**Hand-over after the customer visit: flat stepper for a filament extruder**

The customer makes motors and extruder parts for desktop 3D printers, on its own lines. It wants a round, flat two-phase hybrid stepper motor with a ten-tooth pinion. The motor rides on the print carriage, so size and mass matter. Volume is 100,000 a year.

**Performance**
- 1.8 degrees a step, up to 1,000 rpm for retraction.
- Holding torque 0.10 N m with both phases on. That puts 40 N on the pinion's teeth.
- The driver gives 1 A a phase from 24 V. Nominal heat is at most 4.2 W, measured cold.

**What it fits**
- The extruder plate has a 16 mm locating bore. The motor's spigot is 16 +0/-0.1 mm and 1.5 mm high.
- Two M3 screws, 43.84 mm apart, come through the plate into the motor.
- Pinion: module 0.5, 20 degrees, teeth from 2 to 6 mm ahead of the mounting face.
- Four leads, 1 m long, leave sideways near the rear, square to the line of the screws. They end in a four-pole XH plug, 2.5 mm pitch.

**Room and mass**
- At most 22 mm deep behind the plate.
- Inside a 46 mm circle, cable exit included. Along the line of the screws it may reach 56 mm.
- At most 100 g with leads.

**Duty**
- Rooms from 5 °C. The motor may heat itself to 110 °C. IP20 is enough.
- Carriage knocks of 10 g along the shaft must not make the rotor rattle.
- A 20 N tug on the leads must not reach the electrical joints.

**Money and factory**
- Works cost under 5 euros.
- They can staff the soldering of the four outside leads, but not the joining of fine winding wire by hand.
- On their presses, a plastic skin deeper than 5 mm must be at least 0.8 mm thick.

# The design

**What the extruder asks for**

The torque of 0.10 N m acts at the pinion's 2.5 mm pitch radius, which gives 40 N round the pitch circle and 40 / cos 20° = 43 N in all. This force overhangs the front bearing. At 1,000 rpm the motor must also switch its current quickly, and a rotor of about 28 g with its bearings must stay put under 10 g, which is 2.7 N.

**How large round the axis**

The M3 screws limit the body to about 40 mm. At that diameter, and the same length, a body of 75 g would grow by (40 / 36.5)² to 90 g. With 10 g of leads that uses the whole allowance. I take 36.5 mm across and 19.4 mm deep.

**Fifty teeth, eight poles**

Two phases give four steps for each rotor tooth, so 200 steps need 50 teeth. The rotor is two toothed cores, each 4 mm long, with a 1 mm neodymium ring magnetised axially between them. One core is north, the other south, and they stand half a tooth pitch (3.6°) apart.

Eight poles surround them, four to a phase, with six teeth each. The pole teeth are pitched at 6.9° against the rotor's 7.2°, which keeps the detent torque low. It also makes room for the winding needle's 1.4 mm throat: teeth 0.44 mm wide leave up to 1.48 mm between neighbouring poles. At 7.2° they would leave 1.21 mm, which is too narrow.

The pole necks are 3 mm wide. The yoke carries half of each pole's flux. It is 1.46 mm at its thinnest, at the slots' corners, and twice that nearly matches the neck. Both cores and stator are stamped from 0.5 mm M400-50A. At 2.3 million stator sheets a year, a progressive die is the cheap route.

**Keeping 0.05 mm open**

The radial air gap is 0.05 mm, because torque falls quickly as it grows. The worst offsets are:
- bearing pocket to register, 0.005
- outer ring in its pocket, 0.008
- stator bore to its outside, 0.004
- bearing run-out and clearance, 0.011
- rotor on its journals, 0.008

They add up to 0.036 mm cold, and I estimate 0.041 hot. Plain bushes are cheaper, but 0.009 mm is all that remains for wear. I use two 5 x 11 x 4 ball bearings.

This budget also sets the processes. Each cap's register and pocket are turned in one clamping. The welded stack is ground outside and in the bore in one clamping, and the rotor is ground on its own journals.

The bearings' centres are 14.3 mm apart and the pinion's middle is 5.5 mm ahead of the front one. The front bearing therefore carries 42.6 x 19.8 / 14.3 = 59 N and the rear one 16 N. Against a static rating of about 280 N, either is light work.

A wave washer behind the rear bearing pushes the rotor forward with 6 N. The washer is 0.9 mm high when free and 0.5 as fitted, so it changes by 15 N per millimetre. The stack's height may vary by 0.25 mm either way. Uncorrected, the push could drop to 2.3 N, less than a 10 g knock. With a shim picked for each gauged stack, its steps, the pockets' floors and the shaft's shoulder leave up to 0.095 mm of error: 6 - 15 x 0.095 = 4.6 N. The bearings' width tolerance and axial play still have to come off that.

**Forty turns without a moulded liner**

Moulded slot liners would be deeper than 5 mm, so they would need 0.8 mm of wall. At most eight turns would then fit in a layer. Forty turns would take at least five layers and come within 0.2 mm of the sleeved tie screws.

Instead, the slots get 0.13 mm of fused epoxy powder. Moulded PPS-GF40 insulators cover only the ends of the stack. Ten turns now fit in a layer, in four layers, 1 mm clear of the screws' sleeves.

Each coil takes 1.46 m of 0.28 mm copper: 1.46 x 0.0172 / 0.0616 = 0.41 ohm. Four in series make 1.64, two metres of 26 AWG lead add 0.27, and the tracks about 0.1. That is 2.0 ohm a phase, or 4.0 W at 1 A in both. I rate it at 2.1 ohm and 4.2 W.

At 1,000 rpm the current alternates at 833 Hz. With an estimated 1.8 mH, the reactance takes 9.4 V. The back-EMF is about 0.10 / √2 x 105 = 7.4 V. With the resistance these combine to some 13 V, inside the 24 V supply.

**Sixteen wire ends, no hand wiring**

Eight coils would need six spliced joints between them, which this factory can't staff. The winder instead ties each wire end off on one of sixteen pins moulded into the rear insulator. A 0.6 mm FR4 ring board drops over the pins and joins the coils, with one phase on each side. A 0.2 mm plastic film insulates the cap's floor behind the solder.

Only the four leads are soldered by hand, flat on the board's tongue. They run out through a nylon block, under a welded clamp whose ribs bite 0.15 mm into their insulation. The block is dovetailed into the rear cap and widens inward, so a tug goes into the cap.

To go in, the dovetail needs 0.1 mm of play. Left open, it would let the board glued to the block feel the pull first, and so would its sixteen soldered pins. Epoxy that stays hard at 110 °C therefore fills it. The dovetail's flanks overlap by 2 x 0.7 x 2.7 = 3.8 mm², so 20 N press on the epoxy with 5.3 MPa. With a modulus of some 2,000 MPa it gives 0.1 x 5.3 / 2,000 = 0.0003 mm, and the cap takes most of the pull from the start.

**A 2 mm seat for the pinion**

The pinion's root circle is 3.75 mm across, so it can't sit on a 5 mm shaft. Cut in one with the shaft, its 6 mm tip would not pass the front bearing. It is a separate brass part, hobbed, and pressed on a 2.016 mm ground nose.

At the loosest fit, 0.008 mm less 0.002 that pressing smooths away, the pressure is about 115 MPa. With friction of 0.1 over 3.6 mm, that holds 0.1 x 115 x π x 2² / 2 x 3.6 = 260 N mm, against 100 needed. At the tightest fit, 0.018 mm, the elastic pressure would be 115 x 16 / 6 = 307 MPa, so the brass yields well into its wall. Trial pressings must show no cracks, or the fit be narrowed. Bending in the nose is 32 x 43 x 2 / (π x 2.016³) = 107 MPa, reversed at each turn. With a factor of about 1.5 for the 0.3 mm root it is 160, against some 240 that 303 endures; fretting under the pinion still needs a running test.

The shaft is stainless 303. It is non-magnetic, so it doesn't short-circuit the magnet between the cores.

**Caps, ears and two screws**

Turning the front cap from bar would start from a blank more than 50 mm across and make most of it into chips. Both caps are die-cast in A380, and the fitted faces are then turned.

They press lightly on the stack, by 0.04 mm at most. That puts 0.04 / 35.2 x 71,000 = 81 MPa into their thin rims, half of A380's yield of about 160.

A 2.5 mm hole for a tie screw doesn't fit in a yoke less than 1.8 mm thick. Two M2 screws therefore run through two winding slots, in shrunk-on PTFE sleeves. At 0.08 N m they pull about 200 N each. Their low heads, 0.7 mm high, lie in recesses 0.9 deep. A pan head, 1.3 high, would stand 0.4 proud of the mounting face, and the brief names no recesses for it in the customer's plate.

The ears are 2 mm thick, which gives the M3 screws four turns of thread.

**Closing it up**

1. The stack is welded, coated and ground. The insulators go in, the coils are wound and tied off, and the board is soldered on with its leads.
2. The cores and the unmagnetised ring go on the shaft. The rotor is ground, then gets its bearings.
3. Film, shim and washer go into the rear cap and epoxy into its dovetail, then stator, rotor and front cap. Lugs in the caps enter notches in the insulators before the registers grip.
4. The screws are tightened while the shaft is turned, and the epoxy cures. The closed motor is magnetised, so no chips are drawn into the gap before that.
5. The pinion is pressed on, with the shaft supported through the rear opening, and the plug goes on the leads.

With both screws out, the front cap can be pulled off, but the magnetised rotor then draws chips into its gap. The motor is replaced, not repaired.

**Against the brief**

- Holding torque 0.10 N m: to be tested. I expect 0.10 to 0.12, with no reserve at the low end. At 110 °C the magnet is about a tenth weaker and the low end misses: the cores and stack must grow into the 2.6 mm of depth left, and the heat be summed again.
- 1.8° steps: met, 50 teeth and two phases.
- 1,000 rpm on 24 V and 1 A: to be tested, with the inductance.
- 4.2 W nominal, cold: met, 4.0 W, though the wire's tolerance can take single motors past 4.2. At 110 °C copper has 1.35 times the resistance, so heat rises to 5.4 W.
- 5 to 110 °C: to be tested on the extruder. The wire carries 16 A/mm² and relies on the plate for cooling.
- Screws, spigot, pinion, leads and plug: met, with M3 threads 43.84 mm apart, a spigot of 15.9 to 16.0 by 1.5, teeth from 2 to 6 mm, four 1 m leads and a four-pole XH. The tie screws' heads lie 0.9 - 0.7 = 0.2 mm below the mounting face, so the plate seats flat.
- Depth 22 mm: met, 19.4. Circle 46 mm: met, 41.1 over the lead block. Across the screws 56 mm: met, 50.8.
- Mass 100 g: about 85 g with leads, to be weighed.
- 10 g without rattle: not shown yet, 4.6 N against 2.7 before the bearings' share comes off. If that falls short, shims must be picked for the bearings too.
- 20 N on the leads: to be tested, cold and at 110 °C. By calculation the epoxy in the dovetail passes most of the pull straight into the cap; the test must show that the rest spares the soldered joints.
- IP20: met. A 1 mm gap round the shaft stays open, so fine dust reaches the bearings' shields.
- 5 euros: not costed. Cast caps, stamped sheets, powder-lined slots and the board serve it; the dovetail's epoxy costs a curing step.
- Hand work and plastic skins: met. No winding wire is joined by hand, and no part moulded on their presses is deeper than 3.7 mm.

Two more weak spots remain. The tie screws' low heads leave the driver a cross only 0.8 mm deep, so before release they are to be tried at 0.08 N m. And at 110 °C the aluminium registers can lose their grip on the steel stack. The screws' friction, about 0.2 x 400 = 80 N, then holds the stack between the caps against the rear bearing's 16 N and a 20 N tug on the leads, 36 N together.

design.py (build123d, millimetres) builds the pieces and their assembly, and ends with product, the parts list, where each made piece names the folder of its shop programs. Its other words: bodies: what moves as one, the first standing still; joins: how the copies of a body hold; joints: a tree, each at 0 in the pose drawn; flexible: thin and springy; cables: drawn only; order: each copy with the way it comes from, and how far; show: about six seconds of the product at work; part_of: the larger machine; in_place: wound, tied or threaded where it sits; yearly: how many are made in a year; spec: the ratings, loads, sizes and flows of such a product; drives: what moves each axis; tolerances: datums, sizes and fits that matter, by piece. Part 1 of 2:

FILE: design.py
"""Round 36 mm pancake hybrid stepper motor: two phases, 1.8 degrees a step, with a ten-tooth pinion."""

import math

from build123d import *


# Body
BODY_D = 36.5
CAP_H = 5.2
REGISTER_D = 35.2  # centres each cap on the stack
REAR_REGISTER, FRONT_REGISTER = 1, 1.5  # their depths
OPENING_D = 7
TIE_PITCH = 27

# Both caps as cast
STOCK = 0.3  # turned off the faces and seats
DRAFT_OUT = 1.5
DRAFT_IN = 3
CAST_R = 0.8
MOUTH_D = 34
HUB_D = 14
LEAD_IN = 0.3
KEY_W = 3  # the lug that clocks a cap in a notch of the insulator
KEY_R = 15.9
KEY_HEADROOM = 0.3

# Front cap
EAR_PITCH = 43.84
EAR_SPAN = 50.8
EAR_T = 2
EAR_FLANK = 25
EAR_BLEND = 1.5
EAR_ROOT_R = 0.5
EAR_THREAD = 3
PILOT_D = 15.95  # 16 +0/-0.1
PILOT_H = 1.5
PILOT_EDGE = 0.15
OPENING_EDGE_R = 0.2
RELIEF_W = 1
RELIEF_DEPTH = 0.15
FRONT_WALL = 1.2
FRONT_FLOOR = 1  # ahead of the bearing
RECESS_D = 4.7
RECESS_DEPTH = 0.9  # sinks the screws' low heads by 0.2; a pan head, 1.3 high, would keep the extruder's plate from seating
RECESS_DRAFT = 12
PAD_D = 4.1  # under the screw's head
PAD_T = 1.5
PAD_SLOPE = 45
TIE_HOLE_D = 2.5  # passes the screw with its sleeve

# Rear cap
REAR_WALL = 1
REAR_EDGE_R = 0.5
BOSS_D = 4.4  # at its foot
BOSS_TOP = 3.2
BOSS_DRAFT = 5
BOSS_EDGE = 0.7  # clears the coil ends
FUNNEL_D = 2.3  # leads the screw into its thread

# Tie screw, low head M2 x 18, tightened to 0.08 N m (200 N)
SCREW_D = 2
SCREW_PITCH = 0.4
SCREW_L = 18
HEAD_D = 3.5
HEAD_H = 0.7
HEAD_CROWN_R = 4.5
HEAD_EDGE_R = 0.2
CROSS_W = 1.8
CROSS_ARM = 0.55
CROSS_DEPTH = 0.8
SLEEVE_D, SLEEVE_L = 2.3, 14.5  # shrunk on the shank
SLEEVE_START = 0.5  # under the head

# Laminations
SHEET = 0.5
DIE_ROLL = 0.1
STATOR_SHEETS = 23  # eighteen lie open between the caps; the stack is held to half a sheet
STACK_D = REGISTER_D + 0.04  # a light press in both caps
SEAMS = 4
SEAM_W = 1.2
SEAM_DEPTH = 0.35
BEAD_D = 0.6
BEAD_DEPTH = 0.1

# Poles, teeth and rotor
POLES = 8
POLE_HALF = 180 / POLES
BORE_D = 21
POLE_TEETH = 6
POLE_TOOTH_PITCH = 6.9  # finer than the rotor's, which keeps the detent torque low
TOOTH_W = 0.44
TOOTH_FLANK = 20
POLE_TOOTH_DEPTH = 0.5
NECK_W = 3
SHOE_BACK = 11.6  # from the axis, along a slot
YOKE_FLAT = 15.8  # from the axis, along a pole
SLOT_BOTTOM = 15.9  # from the axis, along a slot
THROAT_W = 1.4  # the winding needle passes here
PUNCH_R = 0.25
AIR_GAP = 0.05  # the fits and run-outs under tolerances take 0.036 of it at worst, and 0.041 when hot
ROTOR_D = BORE_D - 2 * AIR_GAP
ROTOR_RUNOUT = 0.01  # to the journals, once it is ground
ROTOR_TEETH = 50
ROTOR_TOOTH_DEPTH = 0.55
CORE_SHEETS = 8
CORE_BORE = 6
DIMPLES = 4
DIMPLE_D = 1.2
DIMPLE_H = 0.25
DIMPLE_R = 6.4  # between the bearings and the terminal bosses
MAGNET_D = 19
MAGNET_BORE = 6.2
MAGNET_T = 1

# The slots are lined with class H epoxy powder, fused on the welded stack, since a skirt this thin can't be moulded on the insulators
SLOT_COAT = 0.13
SLOT_PLAY = 0.1  # between this coat and the insulators' lips, or the wire

# End insulators
PLATE_T = 0.8
PLATE_D = 33.2
PLATE_FLAT = 16.45  # from the axis, along a pole
PLATE_BORE = 21.2
PLATE_EDGE_R = 0.55  # under a coil
LIP_W, LIP_T, LIP_H = 5.5, 0.85, 1.5  # seats the insulator in each slot
FLANGE_H = 2
GAP_W = 5.8  # in the outer flange, for the screw bosses and for the leads
NOTCH_W = KEY_W + 0.4
INNER_FLANGE_W, INNER_FLANGE_T = 4.4, 0.8
SLIT_W = 0.8  # the coil's start passes here
RIB_T, RIB_H = 0.8, 1.6  # carries the board

# Terminal pins, two to a pole, moulded into the rear insulator
TERMINAL_D = 0.6
TERMINAL_L = 3.6
TERMINAL_POINT = 0.15
TERMINAL_R = 9.05  # from the axis, along a pole
TERMINAL_PITCH = 2.2
TERMINAL_PROUD = 0.4  # beyond the board; its solder, which isn't drawn, stays within 0.6 and clear of the film
TERMINAL_BOSS_W = 2.2
TERMINAL_BOSS_TOP = 0.15
TERMINAL_BOSS_DEPTH = 1.4  # into the bore, short of the rotor
TERMINAL_ROOM = 0.7  # from a pin's axis, for the wire on it

# Coil: 40 turns and 0.41 ohm; four in series, the board's tracks and a metre of leads make a phase of 2.1 ohm +-15%
WIRE_D = 0.3  # over the enamel of 0.28 copper, grade 1
WIRE_PITCH = 0.31
LAYERS = 4
LAYER_TURNS = 10
WRAPS = 2  # of each end, round its pin

# Connection board and the film behind it
BOARD_D = 21.7
BOARD_BORE = 14.8
BOARD_T = 0.6
BOARD_CORNER_R = 1
TONGUE_W = 5.5
TONGUE_SHOULDER_Y = 13.4  # inside this it narrows between two coils
TERMINAL_HOLE_D = 0.9
LEAD_PAD_Y = 14.6
LEAD_HOLE_D = 0.5  # plated; it anchors the pad
FILM_D, FILM_BORE, FILM_T = 22.4, 16.1, 0.2

# Lead block, its clamp, leads and plug
BLOCK_W = 7.2
BLOCK_H = 3.7
BLOCK_Z = 1.3
BLOCK_PROUD = 2
BLOCK_INNER = 16.5
BLOCK_WAIST = 6.6
DOVETAIL = 45
BLOCK_DRAFT = 3
BLOCK_PLAY = 0.1
BLOCK_HEADROOM = 0.15  # so that the stack always seats on the cap
SHELF_L = 3.5  # under the board's tongue
CLAMP_W = 5.5
CLAMP_L = 2.5
BITE = 0.15  # of each rib, into the leads' insulation
BITE_W = 0.5
BITE_PITCH = 1.4
LEADS = 4
LEAD_D, LEAD_CORE_D = 1.1, 0.5  # 26 AWG in FEP
LEAD_PITCH = 1.2
PLUG_PITCH = 2.5  # JST XH
PLUG_W, PLUG_L, PLUG_T = 10.7, 7.75, 4.1
PLUG_LIP_W, PLUG_LIP_L, PLUG_LIP_T = 12.3, 0.8, 5.7
PLUG_KEY_W, PLUG_KEY_H = 0.8, 0.7
CONTACT_W, CONTACT_L, CONTACT_T = 1.9, 6.5, 2.4
PIN_W = 0.64
LATCH_W, LATCH_L = 1, 2.8
PLUG_AT = (-5, 33)
PLUG_TURN = 25

# Bearing MR115ZZ, its wave washer and shim
BEARING_BORE, BEARING_D, BEARING_W = 5, 11, 4
INNER_RING_D = 6.6
OUTER_RING_BORE = 9.6
SHIELD_DEPTH = 0.25
RING_EDGE = 0.15
WASHER_D, WASHER_BORE, WASHER_T = 10.8, 8.8, 0.12
WASHER_FREE = 0.9
WASHER_H = 0.5  # as fitted
WASHER_WAVES = 3
SHIM_T = 0.3  # picked from 0.05 to 0.55, in steps of 0.05, to suit the gauged stack; only the middle one is made here

# Pinion and shaft
MODULE = 0.5
PINION_TEETH = 10
PRESSURE_ANGLE = 20
BACKLASH = 0.03
PINION_W = 4
PINION_BORE = 2
CROWN_D, CROWN_H = 3.6, 0.3  # the teeth's outer ends slope
PINION_TIP = 6  # above the flange
PINION_TURN = 24
JOURNAL_D = BEARING_BORE  # js4
KNURL_D = CORE_BORE + 0.06  # as ground over the crests of its knurl
KNURL_EDGE = 0.1
COLLAR_D = 6.5
COLLAR_H = 0.6
NOSE_D = PINION_BORE + 0.016  # plain and ground
NOSE_EDGE = 0.1
NOSE_ROOT_R = 0.3
SHOULDER_EDGE = 0.5
SHAFT_END_Z = 0.6

# Heights above the rear face
STACK_H = STATOR_SHEETS * SHEET
STACK_Z = CAP_H - REAR_REGISTER
FACE_Z = STACK_Z + STACK_H + CAP_H - FRONT_REGISTER
CORE_H = CORE_SHEETS * SHEET
REAR_FLOOR = 0.8  # behind the shim
REAR_BEARING_Z = REAR_FLOOR + SHIM_T + WASHER_H
SHOULDER_Z = REAR_BEARING_Z + BEARING_W
FRONT_BEARING_Z = FACE_Z + PILOT_H - FRONT_FLOOR - BEARING_W
COLLAR_Z = FRONT_BEARING_Z - COLLAR_H
MAGNET_Z = COLLAR_Z - CORE_H - MAGNET_T
PINION_Z = FACE_Z + PINION_TIP - PINION_W
SCREW_Z = FACE_Z - RECESS_DEPTH
BOARD_Z = STACK_Z - RIB_H - BOARD_T
TERMINAL_Z = BOARD_Z - TERMINAL_PROUD
TERMINAL_FOOT = STACK_Z - TERMINAL_Z - TERMINAL_L  # in the insulator's own axes
LEAD_Z = BOARD_Z + BOARD_T + LEAD_D / 2
CLAMP_Z = LEAD_Z + LEAD_D / 2
BLOCK_TOP = BLOCK_Z + BLOCK_H
BLOCK_FRONT = BODY_D / 2 + BLOCK_PROUD

# The window that the insulators leave for a coil, measured along its pole
INSET = SLOT_COAT + SLOT_PLAY
WINDOW_W = NECK_W + 2 * INSET
WINDOW_OUT = YOKE_FLAT - INSET
WINDOW_IN = (SHOE_BACK + INSET - WINDOW_W / 2 * math.sin(math.radians(POLE_HALF))) / math.cos(math.radians(POLE_HALF))
COIL_R = (WINDOW_IN + WINDOW_OUT) / 2
WRAP_R = (TERMINAL_D + WIRE_PITCH) / 2
WIRE_START = (TERMINAL_R - COIL_R, WRAP_R - TERMINAL_PITCH / 2, -STACK_H / 2 - PLATE_T + (WRAPS - 0.5) * WIRE_PITCH)  # from the coil's middle
POLE_ANGLES = [POLE_HALF + k * 360 / POLES for k in range(POLES)]
TIE_SPOTS = [(-TIE_PITCH / 2, 0), (TIE_PITCH / 2, 0)]
EAR_SPOTS = [(-EAR_PITCH / 2, 0), (EAR_PITCH / 2, 0)]
LEAD_ROW = [k - (LEADS - 1) / 2 for k in range(LEADS)]
UP = (Align.CENTER, Align.CENTER, Align.MIN)


def tan(degrees):
    return math.tan(math.radians(degrees))


def turned(x, y, degrees):
    """The point (x, y), turned about the origin."""
    a = math.radians(degrees)
    return x * math.cos(a) - y * math.sin(a), x * math.sin(a) + y * math.cos(a)


def half_section(*corners):
    """A section to revolve, from corners (r, z) or (r, z, fillet radius)."""
    with BuildSketch(Plane.XZ) as section:
        with BuildLine():
            Polyline(*[c[:2] for c in corners], close=True)
        make_face()
        for r, z, radius in (c for c in corners if len(c) == 3):
            fillet(section.vertices().sort_by_distance((r, z, 0))[0], radius)
    return section.sketch


def register_cut(rim, seat):
    """What the lathe takes out of a cap's mouth, between the heights rim and seat."""
    r, way = REGISTER_D / 2, math.copysign(1, rim - seat)
    return half_section((HUB_D / 2 + 1, seat), (r, seat), (r, rim - way * LEAD_IN), (r + LEAD_IN / 2, rim), (HUB_D / 2 + 1, rim))


def pocket_cut(floor, mouth):
    """A bearing pocket with its lead-in."""
    r, way = BEARING_D / 2, math.copysign(1, mouth - floor)
    return half_section((0, floor), (r, floor), (r, mouth - way * LEAD_IN), (r + LEAD_IN, mouth), (0, mouth))


def flange_outline():
    """The body's circle with two ears, where the die parts."""
    r, ear_r = BODY_D / 2, (EAR_SPAN - EAR_PITCH) / 2
    x, y = turned(ear_r, 0, 90 - EAR_FLANK)
    x += EAR_PITCH / 2
    with BuildSketch() as flange:
        Polygon((x, y), (0, y + x * tan(EAR_FLANK)), (-x, y), (-x, -y), (0, -y - x * tan(EAR_FLANK)), (x, -y), align=None)
        with Locations(*EAR_SPOTS):
            Circle(ear_r)
        Circle(r)
        fillet([v for v in flange.vertices() if abs(math.hypot(v.X, v.Y) - r) < 0.01 and abs(v.Y) > 1], EAR_BLEND)
    return flange.sketch


def screw_pad():
    """Carries the head of the screw on +x, and is tied to the wall."""
    with BuildPart() as pad:
        with BuildSketch(Plane.XY.offset(-RECESS_DEPTH - PAD_T)):
            with Locations((TIE_PITCH / 2 + PAD_D / 2, 0)):
                SlotCenterToCenter(PAD_D, PAD_D)
        extrude(amount=RECESS_DEPTH + PAD_T - FRONT_WALL, taper=-PAD_SLOPE)
        Cylinder(MOUTH_D / 2, 2 * CAP_H, mode=Mode.INTERSECT)
    return pad.part


def key_lug(floor, seat):
    """Stands on a cap's floor against the wall on -y, and enters the insulator before the register grips the stack."""
    way = math.copysign(1, seat - floor)
    tip = seat - way * KEY_HEADROOM
    with BuildPart() as lug:
        with BuildSketch(Plane.XY.offset(tip)):
            with Locations((0, -KEY_R)):
                Rectangle(KEY_W, KEY_W, align=(Align.CENTER, Align.MAX))
        extrude(amount=floor - tip, taper=-DRAFT_IN)
        chamfer(lug.edges().filter_by(Axis.Y).filter_by(lambda edge: abs(edge.center().Z - tip) < 0.01), LEAD_IN)
        Cylinder(MOUTH_D / 2, 2 * CAP_H, mode=Mode.INTERSECT)
    return lug.part


def front_cap_casting():
    """Origin in the finished flange face; the die parts in the stock above it."""
    r, rim = BODY_D / 2, -CAP_H - STOCK
    hub_end, floor = FRONT_BEARING_Z - FACE_Z - STOCK, PILOT_H - FRONT_FLOOR - STOCK
    with BuildPart() as cap:
        # Flange with its ears, and the skirt below them
        extrude(flange_outline(), amount=rim, taper=DRAFT_OUT)
        revolve(half_section(
            (r + rim * tan(DRAFT_OUT), rim), (EAR_SPAN, rim), (EAR_SPAN, -EAR_T),
            (r - EAR_T * tan(DRAFT_OUT), -EAR_T, EAR_ROOT_R)), Axis.Z, mode=Mode.SUBTRACT)
        extrude(flange_outline(), amount=STOCK)
        # Pilot
        foot = PILOT_D / 2 + STOCK
        revolve(half_section((0, STOCK), (foot + PILOT_H * tan(DRAFT_OUT), STOCK), (foot, PILOT_H), (0, PILOT_H)), Axis.Z)
        # Room for the coil ends, round the bearing hub
        lean = tan(DRAFT_IN)
        revolve(half_section(
            (MOUTH_D / 2, rim), (MOUTH_D / 2 + (rim + FRONT_WALL) * lean, -FRONT_WALL, CAST_R),
            (HUB_D / 2 - (hub_end + FRONT_WALL) * lean, -FRONT_WALL, CAST_R), (HUB_D / 2, hub_end),
            (BEARING_D / 2 - STOCK, hub_end), (BEARING_D / 2 - STOCK - (floor - hub_end) * lean, floor, STOCK),
            (0, floor), (0, rim)), Axis.Z, mode=Mode.SUBTRACT)
        with Locations((0, 0, floor)):
            Cone(OPENING_D / 2 - (PILOT_H - floor) * lean, OPENING_D / 2, PILOT_H - floor, align=UP, mode=Mode.SUBTRACT)
        fillet(cap.edges().group_by(Axis.Z)[-1].sort_by(SortBy.RADIUS)[0], OPENING_EDGE_R)
        with PolarLocations(0, len(TIE_SPOTS)):
            add(screw_pad())
            add(key_lug(-FRONT_WALL, FRONT_REGISTER - CAP_H))
        # Screw recesses
        with Locations(*[(x, y, -RECESS_DEPTH) for x, y in TIE_SPOTS]):
            Cone(RECESS_D / 2 - RECESS_DEPTH * tan(RECESS_DRAFT), RECESS_D / 2 + STOCK * tan(RECESS_DRAFT), RECESS_DEPTH + STOCK, align=UP, mode=Mode.SUBTRACT)
    return cap.part


def make_front_cap():
    r, out, hub_end = PILOT_D / 2, EAR_SPAN, FRONT_BEARING_Z - FACE_Z
    with BuildPart() as cap:
        add(front_cap_casting())
        # Flange face and pilot, with a relief at its foot
        revolve(half_section(
            (r - PILOT_EDGE, PILOT_H), (r, PILOT_H - PILOT_EDGE), (r, -RELIEF_DEPTH), (r + RELIEF_W, -RELIEF_DEPTH),
            (r + RELIEF_W, 0), (out, 0), (out, PILOT_H)), Axis.Z, mode=Mode.SUBTRACT)
        # Rim, register, hub face and bearing pocket
        with Locations((0, 0, -CAP_H - STOCK)):
            Cylinder(BODY_D / 2, STOCK, align=UP, mode=Mode.SUBTRACT)
        revolve(register_cut(-CAP_H, FRONT_REGISTER - CAP_H), Axis.Z, mode=Mode.SUBTRACT)
        with Locations((0, 0, hub_end - STOCK)):
            Cylinder(HUB_D / 2 + 1, STOCK, align=UP, mode=Mode.SUBTRACT)
        revolve(pocket_cut(PILOT_H - FRONT_FLOOR, hub_end), Axis.Z, mode=Mode.SUBTRACT)
        # Mounting threads and holes for the tie screws
        with Locations(*EAR_SPOTS):
            Hole(EAR_THREAD / 2)
        with Locations(*TIE_SPOTS):
            Hole(TIE_HOLE_D / 2)
    return cap.part


def dovetail(play, z):
    """The lead block's waist in plan, at the height z. It widens toward the inside, so that the leads can't pull it out."""
    half = BLOCK_WAIST / 2 + play - (BLOCK_TOP - z) * tan(BLOCK_DRAFT)
    neck, outer = REGISTER_D / 2 - LEAD_IN, BODY_D / 2 + 1
    wide, inner = half + (neck - BLOCK_INNER) * tan(DOVETAIL), BLOCK_INNER - (SHELF_L if play else 0)
    side = [(wide, inner), *([(wide, BLOCK_INNER)] if play else []), (half, neck), (half, outer)]
    with BuildSketch(Plane.XY.offset(z)) as plan:
        Polygon(*side, *[(-x, y) for x, y in reversed(side)], align=None)
    return plan.sketch


def lead_notch():
    with BuildPart() as notch:
        loft([dovetail(BLOCK_PLAY, BLOCK_Z), dovetail(BLOCK_PLAY, CAP_H + STOCK)])
    return notch.part


def screw_boss():
    """Takes the thread of the screw on +x, and runs on into the wall as a rib."""
    with BuildPart() as boss:
        with BuildSketch(Plane.XY.offset(REAR_WALL)):
            with Locations((TIE_PITCH / 2 + BOSS_D / 2, 0)):
                SlotCenterToCenter(BOSS_D, BOSS_D)
        extrude(amount=BOSS_TOP - REAR_WALL, taper=BOSS_DRAFT)
        chamfer(boss.edges().group_by(Axis.Z)[-1], BOSS_EDGE)
        Cylinder(MOUTH_D / 2, 2 * CAP_H, mode=Mode.INTERSECT)
        with Locations((TIE_PITCH / 2, 0, BOSS_TOP - SCREW_PITCH)):
            Cone(FUNNEL_D / 2 - SCREW_PITCH, FUNNEL_D / 2, SCREW_PITCH, align=UP, mode=Mode.SUBTRACT)
    return boss.part


def rear_cap_casting():
    """Origin in the rear face; the die parts at the rim."""
    r, rim, floor, lean = BODY_D / 2, CAP_H + STOCK, REAR_FLOOR + STOCK, tan(DRAFT_IN)
    with BuildPart() as cap:
        # Cup with its bearing hub
        revolve(half_section(
            (OPENING_D / 2, 0), (r - CAP_H * tan(DRAFT_OUT), 0, REAR_EDGE_R), (r + STOCK * tan(DRAFT_OUT), rim),
            (MOUTH_D / 2, rim), (MOUTH_D / 2 - (rim - REAR_WALL) * lean, REAR_WALL, CAST_R),
            (HUB_D / 2 + (rim - REAR_WALL) * lean, REAR_WALL, CAST_R), (HUB_D / 2, rim),
            (BEARING_D / 2 - STOCK, rim), (BEARING_D / 2 - STOCK - (rim - floor) * lean, floor, STOCK),
            (OPENING_D / 2 - floor * lean, floor)), Axis.Z)
        with PolarLocations(0, len(TIE_SPOTS)):
            add(screw_boss())
        add(key_lug(REAR_WALL, STACK_Z))
        add(lead_notch(), mode=Mode.SUBTRACT)
    return cap.part


def make_rear_cap():
    with BuildPart() as cap:
        add(rear_cap_casting())
        # Rim and hub face
        with Locations((0, 0, CAP_H)):
            Cylinder(BODY_D, STOCK, align=UP, mode=Mode.SUBTRACT)
        # Register, bearing pocket and two M2 threads
        revolve(register_cut(CAP_H, STACK_Z), Axis.Z, mode=Mode.SUBTRACT)
        revolve(pocket_cut(REAR_FLOOR, CAP_H), Axis.Z, mode=Mode.SUBTRACT)
        with Locations(*TIE_SPOTS):
            Hole(SCREW_D / 2)
    return cap.part


def slot_corners(inset=0):
    """The winding slot that lies on +x, drawn in by inset: shoe backs, necks, yoke flats and bottom."""
    sin, cos = math.sin(math.radians(POLE_HALF)), math.cos(math.radians(POLE_HALF))
    side, flat = NECK_W / 2 + inset, YOKE_FLAT - inset
    along_pole = [((SHOE_BACK + inset - side * sin) / cos, side), (flat, side), (flat, (SLOT_BOTTOM - inset - flat * cos) / sin)]
    lower = [turned(u, v, -POLE_HALF) for u, v in along_pole]
    return lower + [(x, -y) for x, y in reversed(lower)]


def tooth_gap_corners(radius, pitch, depth):
    """The gap between two teeth, on +x, from half a millimetre clear of their tips; depth is negative on the rotor."""
    half, clear = radius * math.sin(math.radians(pitch / 2)) - TOOTH_W / 2, math.copysign(0.5, depth)
    mouth, root = half + abs(clear) * tan(TOOTH_FLANK), half - abs(depth) * tan(TOOTH_FLANK)
    return [(radius - clear, -mouth), (radius + depth, -root), (radius + depth, root), (radius - clear, mouth)][:: 1 if depth > 0 else -1]


def stator_outline(diameter=STACK_D):
    """The rim, with a weld groove behind every second pole; the laser melts the tongue in each groove into a bead."""
    with BuildSketch() as rim:
        Circle(diameter / 2)
        with PolarLocations(STACK_D / 2 - SEAM_DEPTH + SEAM_W / 2, SEAMS, -POLE_HALF):
            RectangleRounded(SEAM_W, SEAM_W, PUNCH_R, mode=Mode.SUBTRACT)
        with PolarLocations(STACK_D / 2 - BEAD_DEPTH - BEAD_D / 2, SEAMS, -POLE_HALF):
            Circle(BEAD_D / 2)
    return rim.sketch


def stator_slot():
    with BuildSketch() as slot:
        Polygon(*slot_corners(), align=None)
        fillet(slot.vertices(), PUNCH_R)
    return slot.sketch


def stator_bore(diameter=BORE_D):
    """The bore with its tooth gaps."""
    with BuildSketch() as bore:
        Circle(diameter / 2)
        for pole in POLE_ANGLES:
            with PolarLocations(0, POLE_TEETH - 1, pole - (POLE_TEETH - 2) / 2 * POLE_TOOTH_PITCH, (POLE_TEETH - 1) * POLE_TOOTH_PITCH):
                Polygon(*tooth_gap_corners(BORE_D / 2, POLE_TOOTH_PITCH, POLE_TOOTH_DEPTH), align=None)
        with PolarLocations(SHOE_BACK - 0.5, POLES):
            Rectangle(2, THROAT_W)
    return bore.sketch


def make_stator_lamination():
    r = STACK_D / 2
    with BuildPart() as sheet:
        with BuildSketch():
            add(stator_outline())
            add(stator_bore(), mode=Mode.SUBTRACT)
            with PolarLocations(0, POLES):
                add(stator_slot(), mode=Mode.SUBTRACT)
        extrude(amount=SHEET)
        # The rolled edge that blanking leaves
        revolve(half_section((r - DIE_ROLL, SHEET), (r + DIE_ROLL, SHEET - 3 * DIE_ROLL), (r + DIE_ROLL, SHEET)), Axis.Z, mode=Mode.SUBTRACT)
    return sheet.part


def rotor_outline(diameter=ROTOR_D):
    with BuildSketch() as rim:
        Circle(diameter / 2)
        with PolarLocations(0, ROTOR_TEETH, 180 / ROTOR_TEETH):
            Polygon(*tooth_gap_corners(ROTOR_D / 2, 360 / ROTOR_TEETH, -ROTOR_TOOTH_DEPTH), align=None, mode=Mode.SUBTRACT)
    return rim.sketch


def make_rotor_lamination():
    """Fifty teeth, and four half-sheared dimples that lock it to the next sheet."""
    with BuildPart() as sheet:
        extrude(rotor_outline(), amount=SHEET)
        Hole(CORE_BORE / 2)
        with PolarLocations(DIMPLE_R, DIMPLES):
            Cylinder(DIMPLE_D / 2, SHEET + DIMPLE_H, align=UP)
            Cylinder(DIMPLE_D / 2, DIMPLE_H, align=UP, mode=Mode.SUBTRACT)
    return sheet.part


def plate_outline():
    with BuildSketch() as outline:
        Circle(PLATE_D / 2)
        RegularPolygon(PLATE_FLAT, POLES, major_radius=False, rotation=POLE_HALF, mode=Mode.INTERSECT)
    return outline.sketch


def make_front_insulator():
    """Origin in the stack's end face, with a pole on +x."""
    with BuildPart() as insulator:
        # End plate
        with BuildSketch():
            add(plate_outline())
            Circle(PLATE_BORE / 2, mode=Mode.SUBTRACT)
        extrude(amount=PLATE_T)
        # Flanges at both ends of each coil
        with BuildSketch():
            add(plate_outline())
            Polygon(*[turned(x, y, a) for a in POLE_ANGLES for x, y in slot_corners(INSET)[2:4]], align=None, mode=Mode.SUBTRACT)
            with PolarLocations(WINDOW_IN - INNER_FLANGE_T / 2, POLES):
                Rectangle(INNER_FLANGE_T, INNER_FLANGE_W)
        extrude(amount=FLANGE_H)
        # Windows and throats
        with BuildSketch():
            with PolarLocations(0, POLES, POLE_HALF):
                Polygon(*slot_corners(INSET), align=None)
            with PolarLocations(SHOE_BACK, POLES, POLE_HALF):
                Rectangle(3, THROAT_W)
        extrude(amount=FLANGE_H, mode=Mode.SUBTRACT)
        # Round edges under each coil
        for pole in (a - POLE_HALF for a in POLE_ANGLES):
            with BuildSketch(Plane((*turned(WINDOW_IN, 0, pole), 0), (*turned(0, 1, pole), 0), (*turned(1, 0, pole), 0))):
                Rectangle(WINDOW_W, PLATE_T, align=(Align.CENTER, Align.MIN))
                RectangleRounded(WINDOW_W, 2 * PLATE_T, PLATE_EDGE_R, mode=Mode.SUBTRACT)
            extrude(amount=WINDOW_OUT - WINDOW_IN, mode=Mode.SUBTRACT)
        # Notches for the caps' keys
        with BuildSketch():
            with PolarLocations(PLATE_D / 2, len(TIE_SPOTS), POLE_HALF + 90):
                Rectangle(NOTCH_W, NOTCH_W)
        extrude(amount=FLANGE_H, mode=Mode.SUBTRACT)
        # Lips that enter the slots, and bridge the notches
        with BuildSketch(Plane.XY.offset(-LIP_H)):
            with PolarLocations(SLOT_BOTTOM - INSET - LIP_T / 2, POLES, POLE_HALF):
                Rectangle(LIP_T, LIP_W)
        extrude(amount=LIP_H + FLANGE_H)
        # Gaps for the screw bosses
        with BuildSketch(Plane.XY.offset(PLATE_T)):
            with PolarLocations(PLATE_D / 2, len(TIE_SPOTS), POLE_HALF):
                Rectangle(GAP_W, GAP_W)
        extrude(amount=FLANGE_H, mode=Mode.SUBTRACT)
    return insulator.part


def terminal_boss():
    """Takes the two pins of the pole on +x. A web and a rib tie it to the inner flange, and the board lies on the rib."""
    reach, outward = WINDOW_IN - INNER_FLANGE_T - TERMINAL_R, (Align.MIN, Align.CENTER, Align.MIN)
    with BuildPart() as boss:
        with BuildSketch(Plane.XY.offset(TERMINAL_BOSS_TOP)):
            with Locations((TERMINAL_R, 0)):
                SlotCenterToCenter(TERMINAL_PITCH, TERMINAL_BOSS_W, rotation=90)
        extrude(amount=-TERMINAL_BOSS_TOP - TERMINAL_BOSS_DEPTH)
        with Locations((TERMINAL_R + TERMINAL_ROOM, 0, 0)):
            Box(reach - TERMINAL_ROOM, INNER_FLANGE_W, PLATE_T, align=outward)
        with Locations((TERMINAL_R, 0, 0)):
            Box(reach, RIB_T, RIB_H, align=outward)
        with Locations(*[(x, y, TERMINAL_FOOT) for x, y in terminal_spots(0)]):
            add(make_terminal_pin(), mode=Mode.SUBTRACT)
    return boss.part


def make_rear_insulator():
    """The same, open where the leads pass, with a boss for the pins and a slit for the wire's start at each pole."""
    with BuildPart() as insulator:
        add(make_front_insulator())
        with PolarLocations(PLATE_D / 2, 1, POLE_HALF - 90):
            Box(GAP_W, GAP_W, 2 * FLANGE_H, mode=Mode.SUBTRACT)
        with BuildSketch(Plane.XY.offset(PLATE_T)):
            with PolarLocations(WINDOW_IN - INNER_FLANGE_T / 2, POLES):
                with Locations((0, (RIB_T + SLIT_W) / 2)):
                    Rectangle(INNER_FLANGE_T, SLIT_W)
        extrude(amount=FLANGE_H, mode=Mode.SUBTRACT)
        with PolarLocations(0, POLES):
            add(terminal_boss())
    return insulator.part


def terminal_spots(pole):
    """Where the pins for the start and the finish of the coil on that pole stand."""
    return [turned(TERMINAL_R, side * TERMINAL_PITCH / 2, pole) for side in (-1, 1)]


def make_terminal_pin():
    with BuildPart() as pin:
        Cylinder(TERMINAL_D / 2, TERMINAL_L, align=UP)
        chamfer(pin.edges().filter_by(GeomType.CIRCLE), TERMINAL_POINT)
    return pin.part


def winding():
    """The wire's way round a pole that lies along x, from WIRE_START toward +x, as (straight length, next heading, bend radius, step) for each quarter turn.
    It is wrapped on the first pin, steps over in one corner of each turn, climbs at the end of each layer, and is tied off on the second pin."""
    x, y, z, level = Vector(1, 0, 0), Vector(0, 1, 0), Vector(0, 0, 1), Vector()
    side, end = STACK_H + 2 * (PLATE_T - PLATE_EDGE_R), WINDOW_W - 2 * PLATE_EDGE_R
    radii = [PLATE_EDGE_R + (layer + 0.5) * WIRE_PITCH for layer in range(LAYERS)]
    reach = COIL_R - LAYER_TURNS * WIRE_PITCH / 2 - TERMINAL_R  # from the pins to the innermost turn
    way = [(0, onward, WRAP_R, level if k % 2 else -z * WIRE_PITCH / 2) for k, onward in enumerate((-y, -x, y, x) * WRAPS)]
    way.append((reach - WRAP_R, -y, WRAP_R, level))
    run = (end - TERMINAL_PITCH) / 2
    for layer, radius in enumerate(radii):
        for turn in range(LAYER_TURNS):
            climb = WIRE_PITCH if turn == LAYER_TURNS - 1 and layer < LAYERS - 1 else 0
            way += [(run, z, radius, level), (side, y, radius, x * (-1) ** layer * WIRE_PITCH), (end + climb, -z, radius, level), (side, -y, radius + climb, level)]
            run = end
    # The last turn leaves the slot round the end of the inner flange
    way[-1] = (side + radii[0] - WRAP_R, -x, WRAP_R, level)
    way.append((reach - 3 * WRAP_R, -y, WRAP_R, level))
    run = (end - TERMINAL_PITCH) / 2 + radii[-1] - WRAP_R
    return way + [(0 if k else run, onward, WRAP_R, z * WIRE_PITCH / 2 if k % 2 else level) for k, onward in enumerate((-x, y, x, -y) * WRAPS)]


def make_coil():
    """Four layers of ten turns."""
    at, heading = Vector(WIRE_START), Vector(1, 0, 0)
    with BuildPart() as coil:
        with BuildLine() as wire:
            for length, onward, radius, step in winding():
                if length:
                    Line(at, at + heading * length)
                    at += heading * length
                to = at + (heading + onward) * radius + step
                if step.length:  # a quarter turn of a helix
                    arc = [(turned(radius, 0, 90 * share), share) for share in (0, 0.2, 0.4, 0.6, 0.8, 1)]
                    Spline(*[at + heading * v + onward * (radius - u) + step * share for (u, v), share in arc], tangents=(heading, onward))
                else:
                    TangentArc(at, to, tangent=heading)
                at, heading = to, onward
        with BuildSketch(Plane(WIRE_START, z_dir=(1, 0, 0))):
            Circle(WIRE_D / 2)
        sweep(path=wire.wire())
    return coil.part


def board_outline():
    """A ring inside the coils, with a tongue that runs out between two of them to the lead block."""
    root = (TONGUE_W / 2 - (TONGUE_SHOULDER_Y - TERMINAL_R) * tan(POLE_HALF), TERMINAL_R)
    side = [root, (TONGUE_W / 2, TONGUE_SHOULDER_Y), (TONGUE_W / 2, BLOCK_INNER - 2 * BLOCK_PLAY)]
    with BuildSketch() as outline:
        Circle(BOARD_D / 2)
        Polygon(*side, *[(-x, y) for x, y in reversed(side)], align=None)
        fillet([v for v in outline.vertices() if v.Y > BOARD_BORE / 2], BOARD_CORNER_R)
        Circle(BOARD_BORE / 2, mode=Mode.SUBTRACT)
    return outline.sketch


def make_connection_board():
    """Puts four coils in series for each phase and carries the leads, which lie flat on their pads."""
    with BuildPart() as board:
        extrude(board_outline(), amount=BOARD_T)
        with Locations(*[spot for pole in POLE_ANGLES for spot in terminal_spots(pole)]):
            Hole(TERMINAL_HOLE_D / 2)
        with Locations(*[(k * LEAD_PITCH, LEAD_PAD_Y) for k in LEAD_ROW]):
            Hole(LEAD_HOLE_D / 2)
    return board.part


def make_insulating_film():
    """Lines the rear cap behind the board's solder joints."""
    return ring(FILM_D, FILM_BORE, FILM_T)


def bite_rib(y, z, way):
    """Runs across the four leads, and stands up or down from the height z."""
    with BuildPart() as rib:
        with BuildSketch(Plane.YZ):
            Polygon((y - BITE_W / 2, z), (y + BITE_W / 2, z), (y + BITE_W / 2 - BITE, z + way * BITE), (y - BITE_W / 2 + BITE, z + way * BITE), align=None)
        extrude(amount=LEADS * LEAD_PITCH / 2 - (BLOCK_PLAY if way < 0 else 0), both=True)
    return rib.part


def lead_block_envelope():
    """Head, dovetail and shelf, each at the block's full height."""
    with BuildPart() as block:
        with BuildSketch(Plane.XY.offset(BLOCK_TOP)):
            with Locations((0, BLOCK_FRONT)):
                Rectangle(BLOCK_W, BLOCK_FRONT - BLOCK_INNER, align=(Align.CENTER, Align.MAX))
        extrude(amount=-BLOCK_H, taper=BLOCK_DRAFT)
        with Locations((0, 0, BLOCK_Z)):
            Cone(BODY_D / 2 + BLOCK_PLAY + BLOCK_H * tan(BLOCK_DRAFT), BODY_D / 2 + BLOCK_PLAY, BLOCK_H, align=UP, mode=Mode.SUBTRACT)
        loft([dovetail(0, BLOCK_Z), dovetail(0, BLOCK_TOP)])
        with BuildSketch(Plane.XY.offset(BLOCK_Z)):
            with Locations((0, BLOCK_INNER - SHELF_L)):
                Rectangle(TONGUE_W, SHELF_L + LEAD_IN, align=(Align.CENTER, Align.MIN))
        extrude(amount=BLOCK_H, taper=-BLOCK_DRAFT)
    return block.part


def make_lead_block():
    """An open channel in which the leads run straight from their pads. Origin on the motor's axis, in the rear face."""
    floor, outward = LEAD_Z - LEAD_D / 2, (Align.CENTER, Align.MIN, Align.MIN)
    with BuildPart() as block:
        add(lead_block_envelope())
        # Shelf for the board, and step under the stack
        with Locations((0, 0, BOARD_Z)):
            Box(BLOCK_W, BLOCK_INNER, BLOCK_H, align=outward, mode=Mode.SUBTRACT)
        with Locations((0, 0, STACK_Z - BLOCK_HEADROOM)):
            Cylinder(REGISTER_D / 2 + BLOCK_PLAY, BLOCK_H, align=UP, mode=Mode.SUBTRACT)
        # Channel with its rib, and the seat of the clamp
        with Locations((0, 0, floor)):
            Box(LEADS * LEAD_PITCH, BLOCK_FRONT, BLOCK_H, align=outward, mode=Mode.SUBTRACT)
        add(bite_rib(BLOCK_FRONT - CLAMP_L / 2, floor, 1))
        with Locations((0, BLOCK_FRONT - CLAMP_L, CLAMP_Z)):
            Box(CLAMP_W, CLAMP_L, BLOCK_H, align=outward, mode=Mode.SUBTRACT)
    return block.part


def make_lead_clamp():
    """Welded into the block over the leads; its two ribs bite on either side of the block's one. Origin as the block's."""
    middle = BLOCK_FRONT - CLAMP_L / 2
    with BuildPart() as clamp:
        with BuildSketch(Plane.XY.offset(BLOCK_TOP)):
            with Locations((0, middle)):
                Rectangle(CLAMP_W, CLAMP_L)
        extrude(amount=CLAMP_Z - BLOCK_TOP, taper=BLOCK_DRAFT)
        for side in (-1, 1):
            add(bite_rib(middle + side * BITE_PITCH / 2, CLAMP_Z, -1))
    return clamp.part


def shaft_profile():
    """(r, z) from the rear end to the nose, with z above the motor's rear face. Both inner rings seat on the shaft's own shoulders."""
    journal, knurl, collar, nose = JOURNAL_D / 2, KNURL_D / 2, COLLAR_D / 2, NOSE_D / 2
    tip = PINION_Z + PINION_W
    return [
        (journal - LEAD_IN, SHAFT_END_Z), (journal, SHAFT_END_Z + LEAD_IN),
        (journal, SHOULDER_Z), (knurl - KNURL_EDGE, SHOULDER_Z), (knurl, SHOULDER_Z + LEAD_IN), (knurl, COLLAR_Z),
        (collar, COLLAR_Z), (collar, FRONT_BEARING_Z), (journal, FRONT_BEARING_Z),
        (journal, PINION_Z - SHOULDER_EDGE), (journal - SHOULDER_EDGE, PINION_Z),
        (nose, PINION_Z, NOSE_ROOT_R), (nose, tip - NOSE_EDGE), (nose - NOSE_EDGE, tip)]


def make_shaft():
    profile = shaft_profile()
    with BuildPart() as shaft:
        revolve(half_section((0, profile[0][1]), *profile, (0, profile[-1][1])), Axis.Z)
    return shaft.part


def pinion_flank():
    """One flank from root to tip, for the tooth on +x: the hob's undercut, then the involute."""
    pitch_r, angle = MODULE * PINION_TEETH / 2, math.radians(PRESSURE_ANGLE)
    base_r, root_r, tip_r = pitch_r * math.cos(angle), pitch_r - 1.25 * MODULE, pitch_r + MODULE
    half = (math.pi * MODULE - 2 * BACKLASH) / 4
    corner = half + 1.25 * MODULE * math.tan(angle)
    points = []
    for share in (0, 0.05, 0.15, 0.3, 0.45, 0.6, 0.8, 1):
        r = root_r + share * (tip_r - root_r)
        roll = math.acos(min(base_r / r, 1))
        involute = half / pitch_r + math.tan(angle) - angle - math.tan(roll) + roll
        side = math.sqrt(r * r - root_r * root_r)
        undercut = (corner + side) / pitch_r - math.atan(side / root_r)
        points.append(turned(r, 0, math.degrees(min(involute, undercut) if r > base_r else undercut)))
    return points


def make_pinion():
    flank, step = pinion_flank(), 360 / PINION_TEETH
    other = [(x, -y) for x, y in flank]
    with BuildPart() as pinion:
        with BuildSketch():
            with BuildLine():
                for k in range(PINION_TEETH):
                    rise, fall = [turned(*p, k * step) for p in other], [turned(*p, k * step) for p in flank]
                    Spline(*rise)
                    RadiusArc(rise[-1], fall[-1], -math.hypot(*flank[-1]))
                    Spline(*fall)
                    RadiusArc(fall[0], turned(*rise[0], step), -math.hypot(*flank[0]))
            make_face()
        extrude(amount=PINION_W)
        Hole(PINION_BORE / 2)
        chamfer(pinion.edges().filter_by(GeomType.CIRCLE).group_by(Axis.Z)[0].sort_by(SortBy.RADIUS)[0], LEAD_IN)
        # Sloping ends of the teeth
        out = MODULE * (PINION_TEETH + 2) - CROWN_D / 2
        revolve(half_section((CROWN_D / 2, PINION_W), (out, PINION_W - 2 * CROWN_H), (out, PINION_W)), Axis.Z, mode=Mode.SUBTRACT)
    return pinion.part


def ring(outer, bore, high):
    with BuildPart() as part:
        Cylinder(outer / 2, high, align=UP)
        Hole(bore / 2)
    return part.part


def make_preload_shim():
    return ring(WASHER_D, WASHER_BORE, SHIM_T)


def make_rotor_magnet():
    return ring(MAGNET_D, MAGNET_BORE, MAGNET_T)


def make_screw_sleeve():
    return ring(SLEEVE_D, SCREW_D, SLEEVE_L)


def make_bearing_inner_ring():
    with BuildPart() as inner:
        add(ring(INNER_RING_D, BEARING_BORE, BEARING_W))
        chamfer(inner.edges().filter_by(GeomType.CIRCLE).sort_by(SortBy.RADIUS)[:2], RING_EDGE)
    return inner.part


def make_bearing_outer_ring():
    """With its two shields and the balls between them drawn as one solid ring."""
    with BuildPart() as outer:
        add(ring(BEARING_D, OUTER_RING_BORE, BEARING_W))
        chamfer(outer.edges().filter_by(GeomType.CIRCLE).sort_by(SortBy.RADIUS)[2:], RING_EDGE)
        with Locations((0, 0, SHIELD_DEPTH)):
            add(ring(OUTER_RING_BORE, INNER_RING_D + 0.1, BEARING_W - 2 * SHIELD_DEPTH))
    return outer.part


def wave(radius):
    swing = (WASHER_H - WASHER_T) / 2
    return Edge.make_spline([(*turned(radius, 0, a), swing + swing * math.cos(math.radians(WASHER_WAVES * a))) for a in range(0, 360, 10)], periodic=True)


def make_wave_washer():
    with BuildPart() as washer:
        extrude(Face.make_surface_from_curves(wave(WASHER_BORE / 2), wave(WASHER_D / 2)), amount=WASHER_T, dir=(0, 0, 1))
    return washer.part


def make_tie_screw():
    r, tip, bottom = SCREW_D / 2, SCREW_PITCH * 0.6, HEAD_H - CROSS_DEPTH
    with BuildPart() as screw:
        revolve(half_section((0, -SCREW_L), (r - tip, -SCREW_L), (r, tip - SCREW_L), (r, 0), (0, 0)), Axis.Z)
        # Crowned low head
        with BuildSketch(Plane.XZ) as head:
            Rectangle(HEAD_D / 2, HEAD_H, align=Align.MIN)
            with Locations((0, HEAD_H - HEAD_CROWN_R)):
                Circle(HEAD_CROWN_R, mode=Mode.INTERSECT)
            fillet(head.vertices().sort_by_distance((HEAD_D / 2, HEAD_H, 0))[0], HEAD_EDGE_R)
        revolve(axis=Axis.Z)
        # Cross recess, PH1
        for plane in (Plane.XZ, Plane.YZ):
            with BuildSketch(plane):
                Polygon((-CROSS_ARM / 2, bottom), (CROSS_ARM / 2, bottom), (CROSS_W / 2, HEAD_H), (-CROSS_W / 2, HEAD_H), align=None)
            extrude(amount=CROSS_ARM / 2, both=True, mode=Mode.SUBTRACT)
        with Locations((0, 0, bottom)):
            Cone(CROSS_ARM / 3, CROSS_W / 4, CROSS_DEPTH, align=UP, mode=Mode.SUBTRACT)
    return screw.part


def make_plug_housing():
    """JST XHP-4. Origin in the middle of the face where the leads enter; it mates toward +y."""
    along = (Align.CENTER, Align.MIN, Align.CENTER)
    with BuildPart() as housing:
        Box(PLUG_W, PLUG_L, PLUG_T, align=along)
        Box(PLUG_LIP_W, PLUG_LIP_L, PLUG_LIP_T, align=along)
        # Two keys
        with Locations(*[(k * PLUG_PITCH, 0, (PLUG_T + PLUG_KEY_H) / 2) for k in (LEAD_ROW[0], LEAD_ROW[-1])]):
            Box(PLUG_KEY_W, PLUG_L - 1, PLUG_KEY_H, align=along)
        # Rooms for the contacts, and ways for the pins
        with Locations(*[(k * PLUG_PITCH, 0, 0) for k in LEAD_ROW]):
            Box(CONTACT_W, CONTACT_L + 0.5, CONTACT_T, align=along, mode=Mode.SUBTRACT)
            Box(PIN_W + 0.3, PLUG_L, PIN_W + 0.3, align=along, mode=Mode.SUBTRACT)
        # Windows in which the contacts latch
        with Locations(*[(k * PLUG_PITCH, PLUG_L - LATCH_L, -PLUG_T / 2) for k in LEAD_ROW]):
            Box(LATCH_W, LATCH_L, PLUG_T - CONTACT_T, align=along, mode=Mode.SUBTRACT)
    return housing.part


def make_plug_contact():
    """JST SXH-001T: a crimp barrel and a box for the header's pin."""
    along = (Align.CENTER, Align.MIN, Align.CENTER)
    with BuildPart() as contact:
        with BuildSketch(Plane.XZ):
            Circle(CONTACT_W / 2 - 0.2)
            Circle(LEAD_D / 2, mode=Mode.SUBTRACT)
        extrude(amount=-CONTACT_L / 2)
        with Locations((0, CONTACT_L / 2, 0)):
            Box(CONTACT_W, CONTACT_L / 2, CONTACT_T, align=along)
        with Locations((0, CONTACT_L / 2 + 0.3, 0)):
            Box(PIN_W, CONTACT_L / 2, PIN_W, align=along, mode=Mode.SUBTRACT)
    return contact.part

PLUG_PLACE = Pos(*PLUG_AT, PLUG_LIP_T / 2) * Rot(0, 0, PLUG_TURN)

if __name__ == "__main__":
    stator_lamination, rotor_lamination = make_stator_lamination(), make_rotor_lamination()
    coil, pin, screw, sleeve = make_coil(), make_terminal_pin(), make_tie_screw(), make_screw_sleeve()
    inner_ring, outer_ring, contact = make_bearing_inner_ring(), make_bearing_outer_ring(), make_plug_contact()
    assembly = Compound(children=[
        Pos(0, 0, 0) * make_rear_cap(),  # Rear cap-1
        Pos(0, 0, FACE_Z) * make_front_cap(),  # Front cap-1
        *[Pos(0, 0, STACK_Z + k * SHEET) * stator_lamination for k in range(STATOR_SHEETS)],  # Stator lamination
        Pos(0, 0, STACK_Z) * Rot(180, 0, -POLE_HALF) * make_rear_insulator(),  # Rear insulator-1
        Pos(0, 0, STACK_Z + STACK_H) * Rot(0, 0, -POLE_HALF) * make_front_insulator(),  # Front insulator-1
        *[Pos(x, y, TERMINAL_Z) * pin for a in POLE_ANGLES for x, y in terminal_spots(a)],  # Terminal pin
        *[Rot(0, 0, a) * Pos(COIL_R, 0, STACK_Z + STACK_H / 2) * coil for a in POLE_ANGLES],  # Stator coil
        Pos(0, 0, BOARD_Z) * make_connection_board(),  # Connection board-1
        Pos(0, 0, 0) * make_lead_block(),  # Lead block-1
        Pos(0, 0, 0) * make_lead_clamp(),  # Lead clamp-1
        Pos(0, 0, REAR_WALL) * make_insulating_film(),  # Insulating film-1
        *[Pos(x, y, SCREW_Z - SLEEVE_START - SLEEVE_L) * sleeve for x, y in TIE_SPOTS],  # Screw sleeve
        *[Pos(x, y, SCREW_Z) * Rot(0, 0, a) * screw for (x, y), a in zip(TIE_SPOTS, (20, 55))],  # Tie screw
        Pos(0, 0, REAR_FLOOR) * make_preload_shim(),  # Preload shim-1
        Pos(0, 0, REAR_FLOOR + SHIM_T) * make_wave_washer(),  # Wave washer-1
        *[Pos(0, 0, z) * outer_ring for z in (REAR_BEARING_Z, FRONT_BEARING_Z)],  # Bearing outer ring
        *[Pos(0, 0, z) * inner_ring for z in (REAR_BEARING_Z, FRONT_BEARING_Z)],  # Bearing inner ring
        Pos(0, 0, 0) * make_shaft(),  # Shaft-1
        *[Pos(0, 0, COLLAR_Z - (k + 1) * SHEET) * rotor_lamination for k in range(CORE_SHEETS)],  # Rotor lamination
        Pos(0, 0, MAGNET_Z) * make_rotor_magnet(),  # Rotor magnet-1
        *[Pos(0, 0, MAGNET_Z - k * SHEET) * Rot(180, 0, 180 / ROTOR_TEETH) * rotor_lamination for k in range(CORE_SHEETS)],  # Rotor lamination
        Pos(0, 0, PINION_Z) * Rot(0, 0, PINION_TURN) * make_pinion(),  # Pinion-1
        PLUG_PLACE * make_plug_housing(),  # Plug housing-1
        *[PLUG_PLACE * Pos(k * PLUG_PITCH, 0.5, 0) * contact for k in LEAD_ROW],  # Plug contact
    ])


def copies(name, count):
    return [f"{name}-{k + 1}" for k in range(count)]


def put(name, way, travel):
    return {"put": name if isinstance(name, list) else [name], "from": [0, 0, way], "travel": travel}


def lead(k, colour):
    """From its bare core, which lies on a pad of the board, straight through the block, into its contact. The leads are 1000 long and drawn short."""
    heading = [*turned(0, 1, PLUG_TURN), 0]
    mouth, crimp = (list((PLUG_PLACE * Pos(k * PLUG_PITCH, y, 0)).position) for y in (-0.5, 2))
    return {"d": LEAD_D, "finish": f"{colour} plastic", "through": [
        ["stator", [k * LEAD_PITCH, LEAD_PAD_Y, BOARD_Z + BOARD_T + LEAD_CORE_D / 2], [0, 1, 0]],
        ["stator", [k * LEAD_PITCH, BLOCK_FRONT - CLAMP_L, LEAD_Z], [0, 1, 0]],
        ["stator", [k * LEAD_PITCH, BLOCK_FRONT + 1, LEAD_Z], [0, 1, 0]],
        ["stator", mouth, heading], ["stator", crimp, heading]]}


def cap_tolerances(seat, floor, *more):
    """Seat and register are the datums. The bearing pocket is cut with them: its place keeps the air gap even, and its floor sets the preload."""
    way = math.copysign(1, seat - floor)
    register = [0, -REGISTER_D / 2, seat + way * LEAD_IN]
    return {"general": "ISO 2768-mK", "datums": [[0, -(REGISTER_D + MOUTH_D) / 4, seat], register], "features": [
        {"at": register, "size": "H6"}, {"at": [BEARING_D / 2, 0, floor + way * BEARING_W / 2], "size": "H6", "position": 0.01, "ra": 0.8},
        {"at": [(BEARING_D + OPENING_D) / 4, 0, floor], "place": 0.02}, *more]}


stack, cores, coils = copies("Stator lamination", STATOR_SHEETS), copies("Rotor lamination", 2 * CORE_SHEETS), copies("Stator coil", POLES)
pins, screws, sleeves = copies("Terminal pin", 2 * POLES), copies("Tie screw", 2), copies("Screw sleeve", 2)
BEARING = "ball bearing MR115ZZ 5x11x4, class P5, clearance MC4, high-temperature grease"
PLUG = "JST XH plug, 4 poles, 3 A: XHP-4 housing with SXH-001T contacts"

product = {
    "name": "Round 36 mm pancake hybrid stepper motor",
    "yearly": 100000,
    "part_of": "filament extruder of a 3D printer",
    "pieces": {
        # Both caps are painted black and bright where they are turned, and the stack is painted outside only; one finish each
        "Front cap": {"folder": "front_cap", "material": "aluminium A380", "finish": "aluminium",
                      "threads": [{"male": False, "d": EAR_THREAD, "pitch": 0.5, "from": [x, y, 0], "to": [x, y, -EAR_T]} for x, y in EAR_SPOTS]},
        "Rear cap": {"folder": "rear_cap", "material": "aluminium A380", "finish": "black paint"},
        "Stator lamination": {"folder": "stator_lamination", "material": "electrical steel M400-50A", "finish": "black paint"},
        "Rotor lamination": {"folder": "rotor_lamination", "material": "electrical steel M400-50A", "finish": "bright steel"},
        "Front insulator": {"folder": "front_insulator", "material": "PPS-GF40", "finish": "white plastic"},
        "Rear insulator": {"folder": "rear_insulator", "material": "PPS-GF40", "finish": "white plastic"},
        "Connection board": {"folder": "connection_board", "material": "FR4", "finish": "green"},
        "Lead block": {"folder": "lead_block", "material": "PA6-GF30", "finish": "black plastic"},
        "Lead clamp": {"folder": "lead_clamp", "material": "PA6-GF30", "finish": "black plastic"},
        "Insulating film": {"folder": "insulating_film", "material": "PET", "finish": "amber plastic"},
        "Shaft": {"folder": "shaft", "material": "stainless steel 303", "finish": "stainless steel"},
        "Preload shim": {"folder": "preload_shim", "material": "stainless steel 304", "finish": "stainless steel"},
        "Pinion": {"folder": "pinion", "material": "brass C360", "finish": "brass"},
        # Class H enamelled wire, varnished once it is wound; copper and enamel are one body
        "Stator coil": {"folder": "stator_coil", "material": "copper", "finish": "copper", "flexible": True},
        "Rotor magnet": {"bought": f"ring magnet {MAGNET_D} x {MAGNET_BORE} x {MAGNET_T}, neodymium N35EH, 200 C, magnetised axially after assembly",
                         "material": "neodymium magnet", "finish": "nickel", "grams": 1.9},
        "Bearing outer ring": {"bought": BEARING, "material": "bearing steel 100Cr6", "finish": "bright steel", "grams": 1.1},
        "Bearing inner ring": {"bought": BEARING, "material": "bearing steel 100Cr6", "finish": "bright steel", "grams": 0.4},
        "Wave washer": {"bought": f"wave spring washer for bearing MR115, {WASHER_D} x {WASHER_BORE} x {WASHER_T}, free height {WASHER_FREE}, 6 N at {WASHER_H}",
                        "material": "spring steel", "finish": "bright steel", "grams": 0.03, "flexible": True},
        "Tie screw": {"bought": f"low head screw M2x18, head {HEAD_D} x {HEAD_H}, cross recess, thread lock", "material": "steel", "finish": "zinc steel", "grams": 0.5,
                      "threads": [{"male": True, "d": SCREW_D, "pitch": SCREW_PITCH, "from": [0, 0, 0], "to": [0, 0, -SCREW_L]}]},
        "Screw sleeve": {"bought": "PTFE heat-shrink sleeving, 0.15 wall", "material": "PTFE", "finish": "white plastic", "grams": 0.03},
        "Terminal pin": {"bought": f"bobbin terminal pin {TERMINAL_D} x {TERMINAL_L}, tinned, with a knurled foot", "material": "phosphor bronze", "finish": "tin", "grams": 0.01},
        "Plug housing": {"bought": PLUG, "material": "PA6", "finish": "white plastic", "grams": 0.25},
        "Plug contact": {"bought": PLUG, "material": "phosphor bronze", "finish": "tin", "grams": 0.05},
    },
    "bodies": {"stator": [], "rotor": ["Shaft-1", *cores, "Rotor magnet-1", *copies("Bearing inner ring", 2), "Pinion-1"]},
    "joins": [
        *[[a, b, "weld"] for a, b in zip(stack, stack[1:])],  # four laser seams
        *[["Rear cap-1", s, "press"] for s in stack[:2]], *[["Front cap-1", s, "press"] for s in stack[-2:]],
        *[["Rear insulator-1", p, "overmould"] for p in pins],
        *[[coils[k // 2], p, "solder"] for k, p in enumerate(pins)],  # wrapped first
        *[[p, "Connection board-1", "solder"] for p in pins],
        ["Lead block-1", "Connection board-1", "glue"],  # epoxy, on the shelf
        ["Lead block-1", "Rear cap-1", "glue"],  # epoxy that stays hard at 110 C fills the dovetail's play
        ["Lead clamp-1", "Lead block-1", "weld"],  # ultrasonic
        ["Insulating film-1", "Rear cap-1", "glue"],
        *[[sleeve, screw, "press"] for sleeve, screw in zip(sleeves, screws)],  # shrunk on
        *[[c, "Shaft-1", "press"] for c in cores],  # on a straight knurl
        ["Rotor magnet-1", cores[CORE_SHEETS - 1], "glue"], ["Rotor magnet-1", cores[CORE_SHEETS], "glue"],
        *[[r, "Shaft-1", "press"] for r in copies("Bearing inner ring", 2)],
        ["Pinion-1", "Shaft-1", "press"],  # 0.008 to 0.018 tight, against the shoulder
    ],
    "joints": [{"name": "rotor", "type": "hinge", "on": "stator", "moves": "rotor", "at": [0, 0, FACE_Z], "axis": [0, 0, 1]}],
    "drives": [{"joint": "rotor", "by": ["Stator coil-1", "Rotor magnet-1"], "rated": 0.1, "peak": 0.12, "speed": 6000, "brake": False}],
    # Supply: the printer's two-bridge driver, 12 to 24 V, regulating 1 A a phase; no brake, encoder or sensor.
    # Phase A, 2.1 V 1 A: red and green leads, coils 2, 8, 6 and 4 in series on the board's top.
    # Phase B, 2.1 V 1 A: yellow and blue leads, coils 3, 5, 7 and 1 in series on its underside.
    "cables": [lead(k, colour) for k, colour in zip(LEAD_ROW, ("red", "green", "yellow", "blue"))],
    "order": [
        # The leads are laid in the open block and soldered flat on the tongue before the clamp is welded over them
        {"group": "harness", "steps": [{"put": ["Lead block-1"]}, put("Connection board-1", 1, 6), put("Lead clamp-1", 1, 4)]},
        {"group": "pinned insulator", "steps": [{"put": pins}, put("Rear insulator-1", 1, 5)]},  # one shot of the mould
        # The winder ties each start and finish off on its pin; the board then goes over the sixteen pins
        {"group": "stator", "steps": [
            {"put": [stack[0]]}, *[put(s, 1, 5) for s in stack[1:]],
            put("@pinned insulator", -1, 10), put("Front insulator-1", 1, 10),
            {"put": coils, "in_place": "wound"}, put("@harness", -1, 8)]},
        # Each core leaves the die as one interlocked stack and is pressed on whole; here sheet by sheet
        {"group": "rotor body", "steps": [
            {"put": ["Shaft-1"]}, *[put(c, -1, 18) for c in cores[:CORE_SHEETS]],
            put("Rotor magnet-1", -1, 14), *[put(c, -1, 14) for c in cores[CORE_SHEETS:]]]},
        # The rotor body is ground to ROTOR_D on its own journals, cleaned and oiled before its bearings go on
        {"group": "rotor", "steps": [
            {"put": ["@rotor body"]},
            put(["Bearing inner ring-1", "Bearing outer ring-1"], -1, 8), put(["Bearing inner ring-2", "Bearing outer ring-2"], 1, 12)]},
        *[{"group": f"sleeved screw {k}", "steps": [{"put": [screw]}, put(sleeve, -1, 20)]} for k, (screw, sleeve) in enumerate(zip(screws, sleeves), 1)],
        # The stack's height is gauged, the shim picked for it, and epoxy laid in the rear cap's dovetail, before the stator goes in
        {"put": ["Rear cap-1"]}, put("Insulating film-1", 1, 8), put("Preload shim-1", 1, 8), put("Wave washer-1", 1, 8),
        put("@stator", 1, 8), put("@rotor", 1, 20), put("Front cap-1", 1, 14),
        put("@sleeved screw 1", 1, 22), put("@sleeved screw 2", 1, 22), put("Pinion-1", 1, 6),
        # The contacts are crimped to the leads, then pushed into the housing; here in one step
        {"put": ["Plug housing-1", *copies("Plug contact", LEADS)], "from": [0, 0, 1], "travel": 10},
    ],
    "show": [
        {"move": {"rotor": 720}, "seconds": 2.5, "steady": True},  # feed
        {"move": {"rotor": 540}, "seconds": 0.8},  # retract
        {"move": {"rotor": 720}, "seconds": 0.8},  # prime
        {"move": {"rotor": 1440}, "seconds": 2, "steady": True},  # feed
    ],
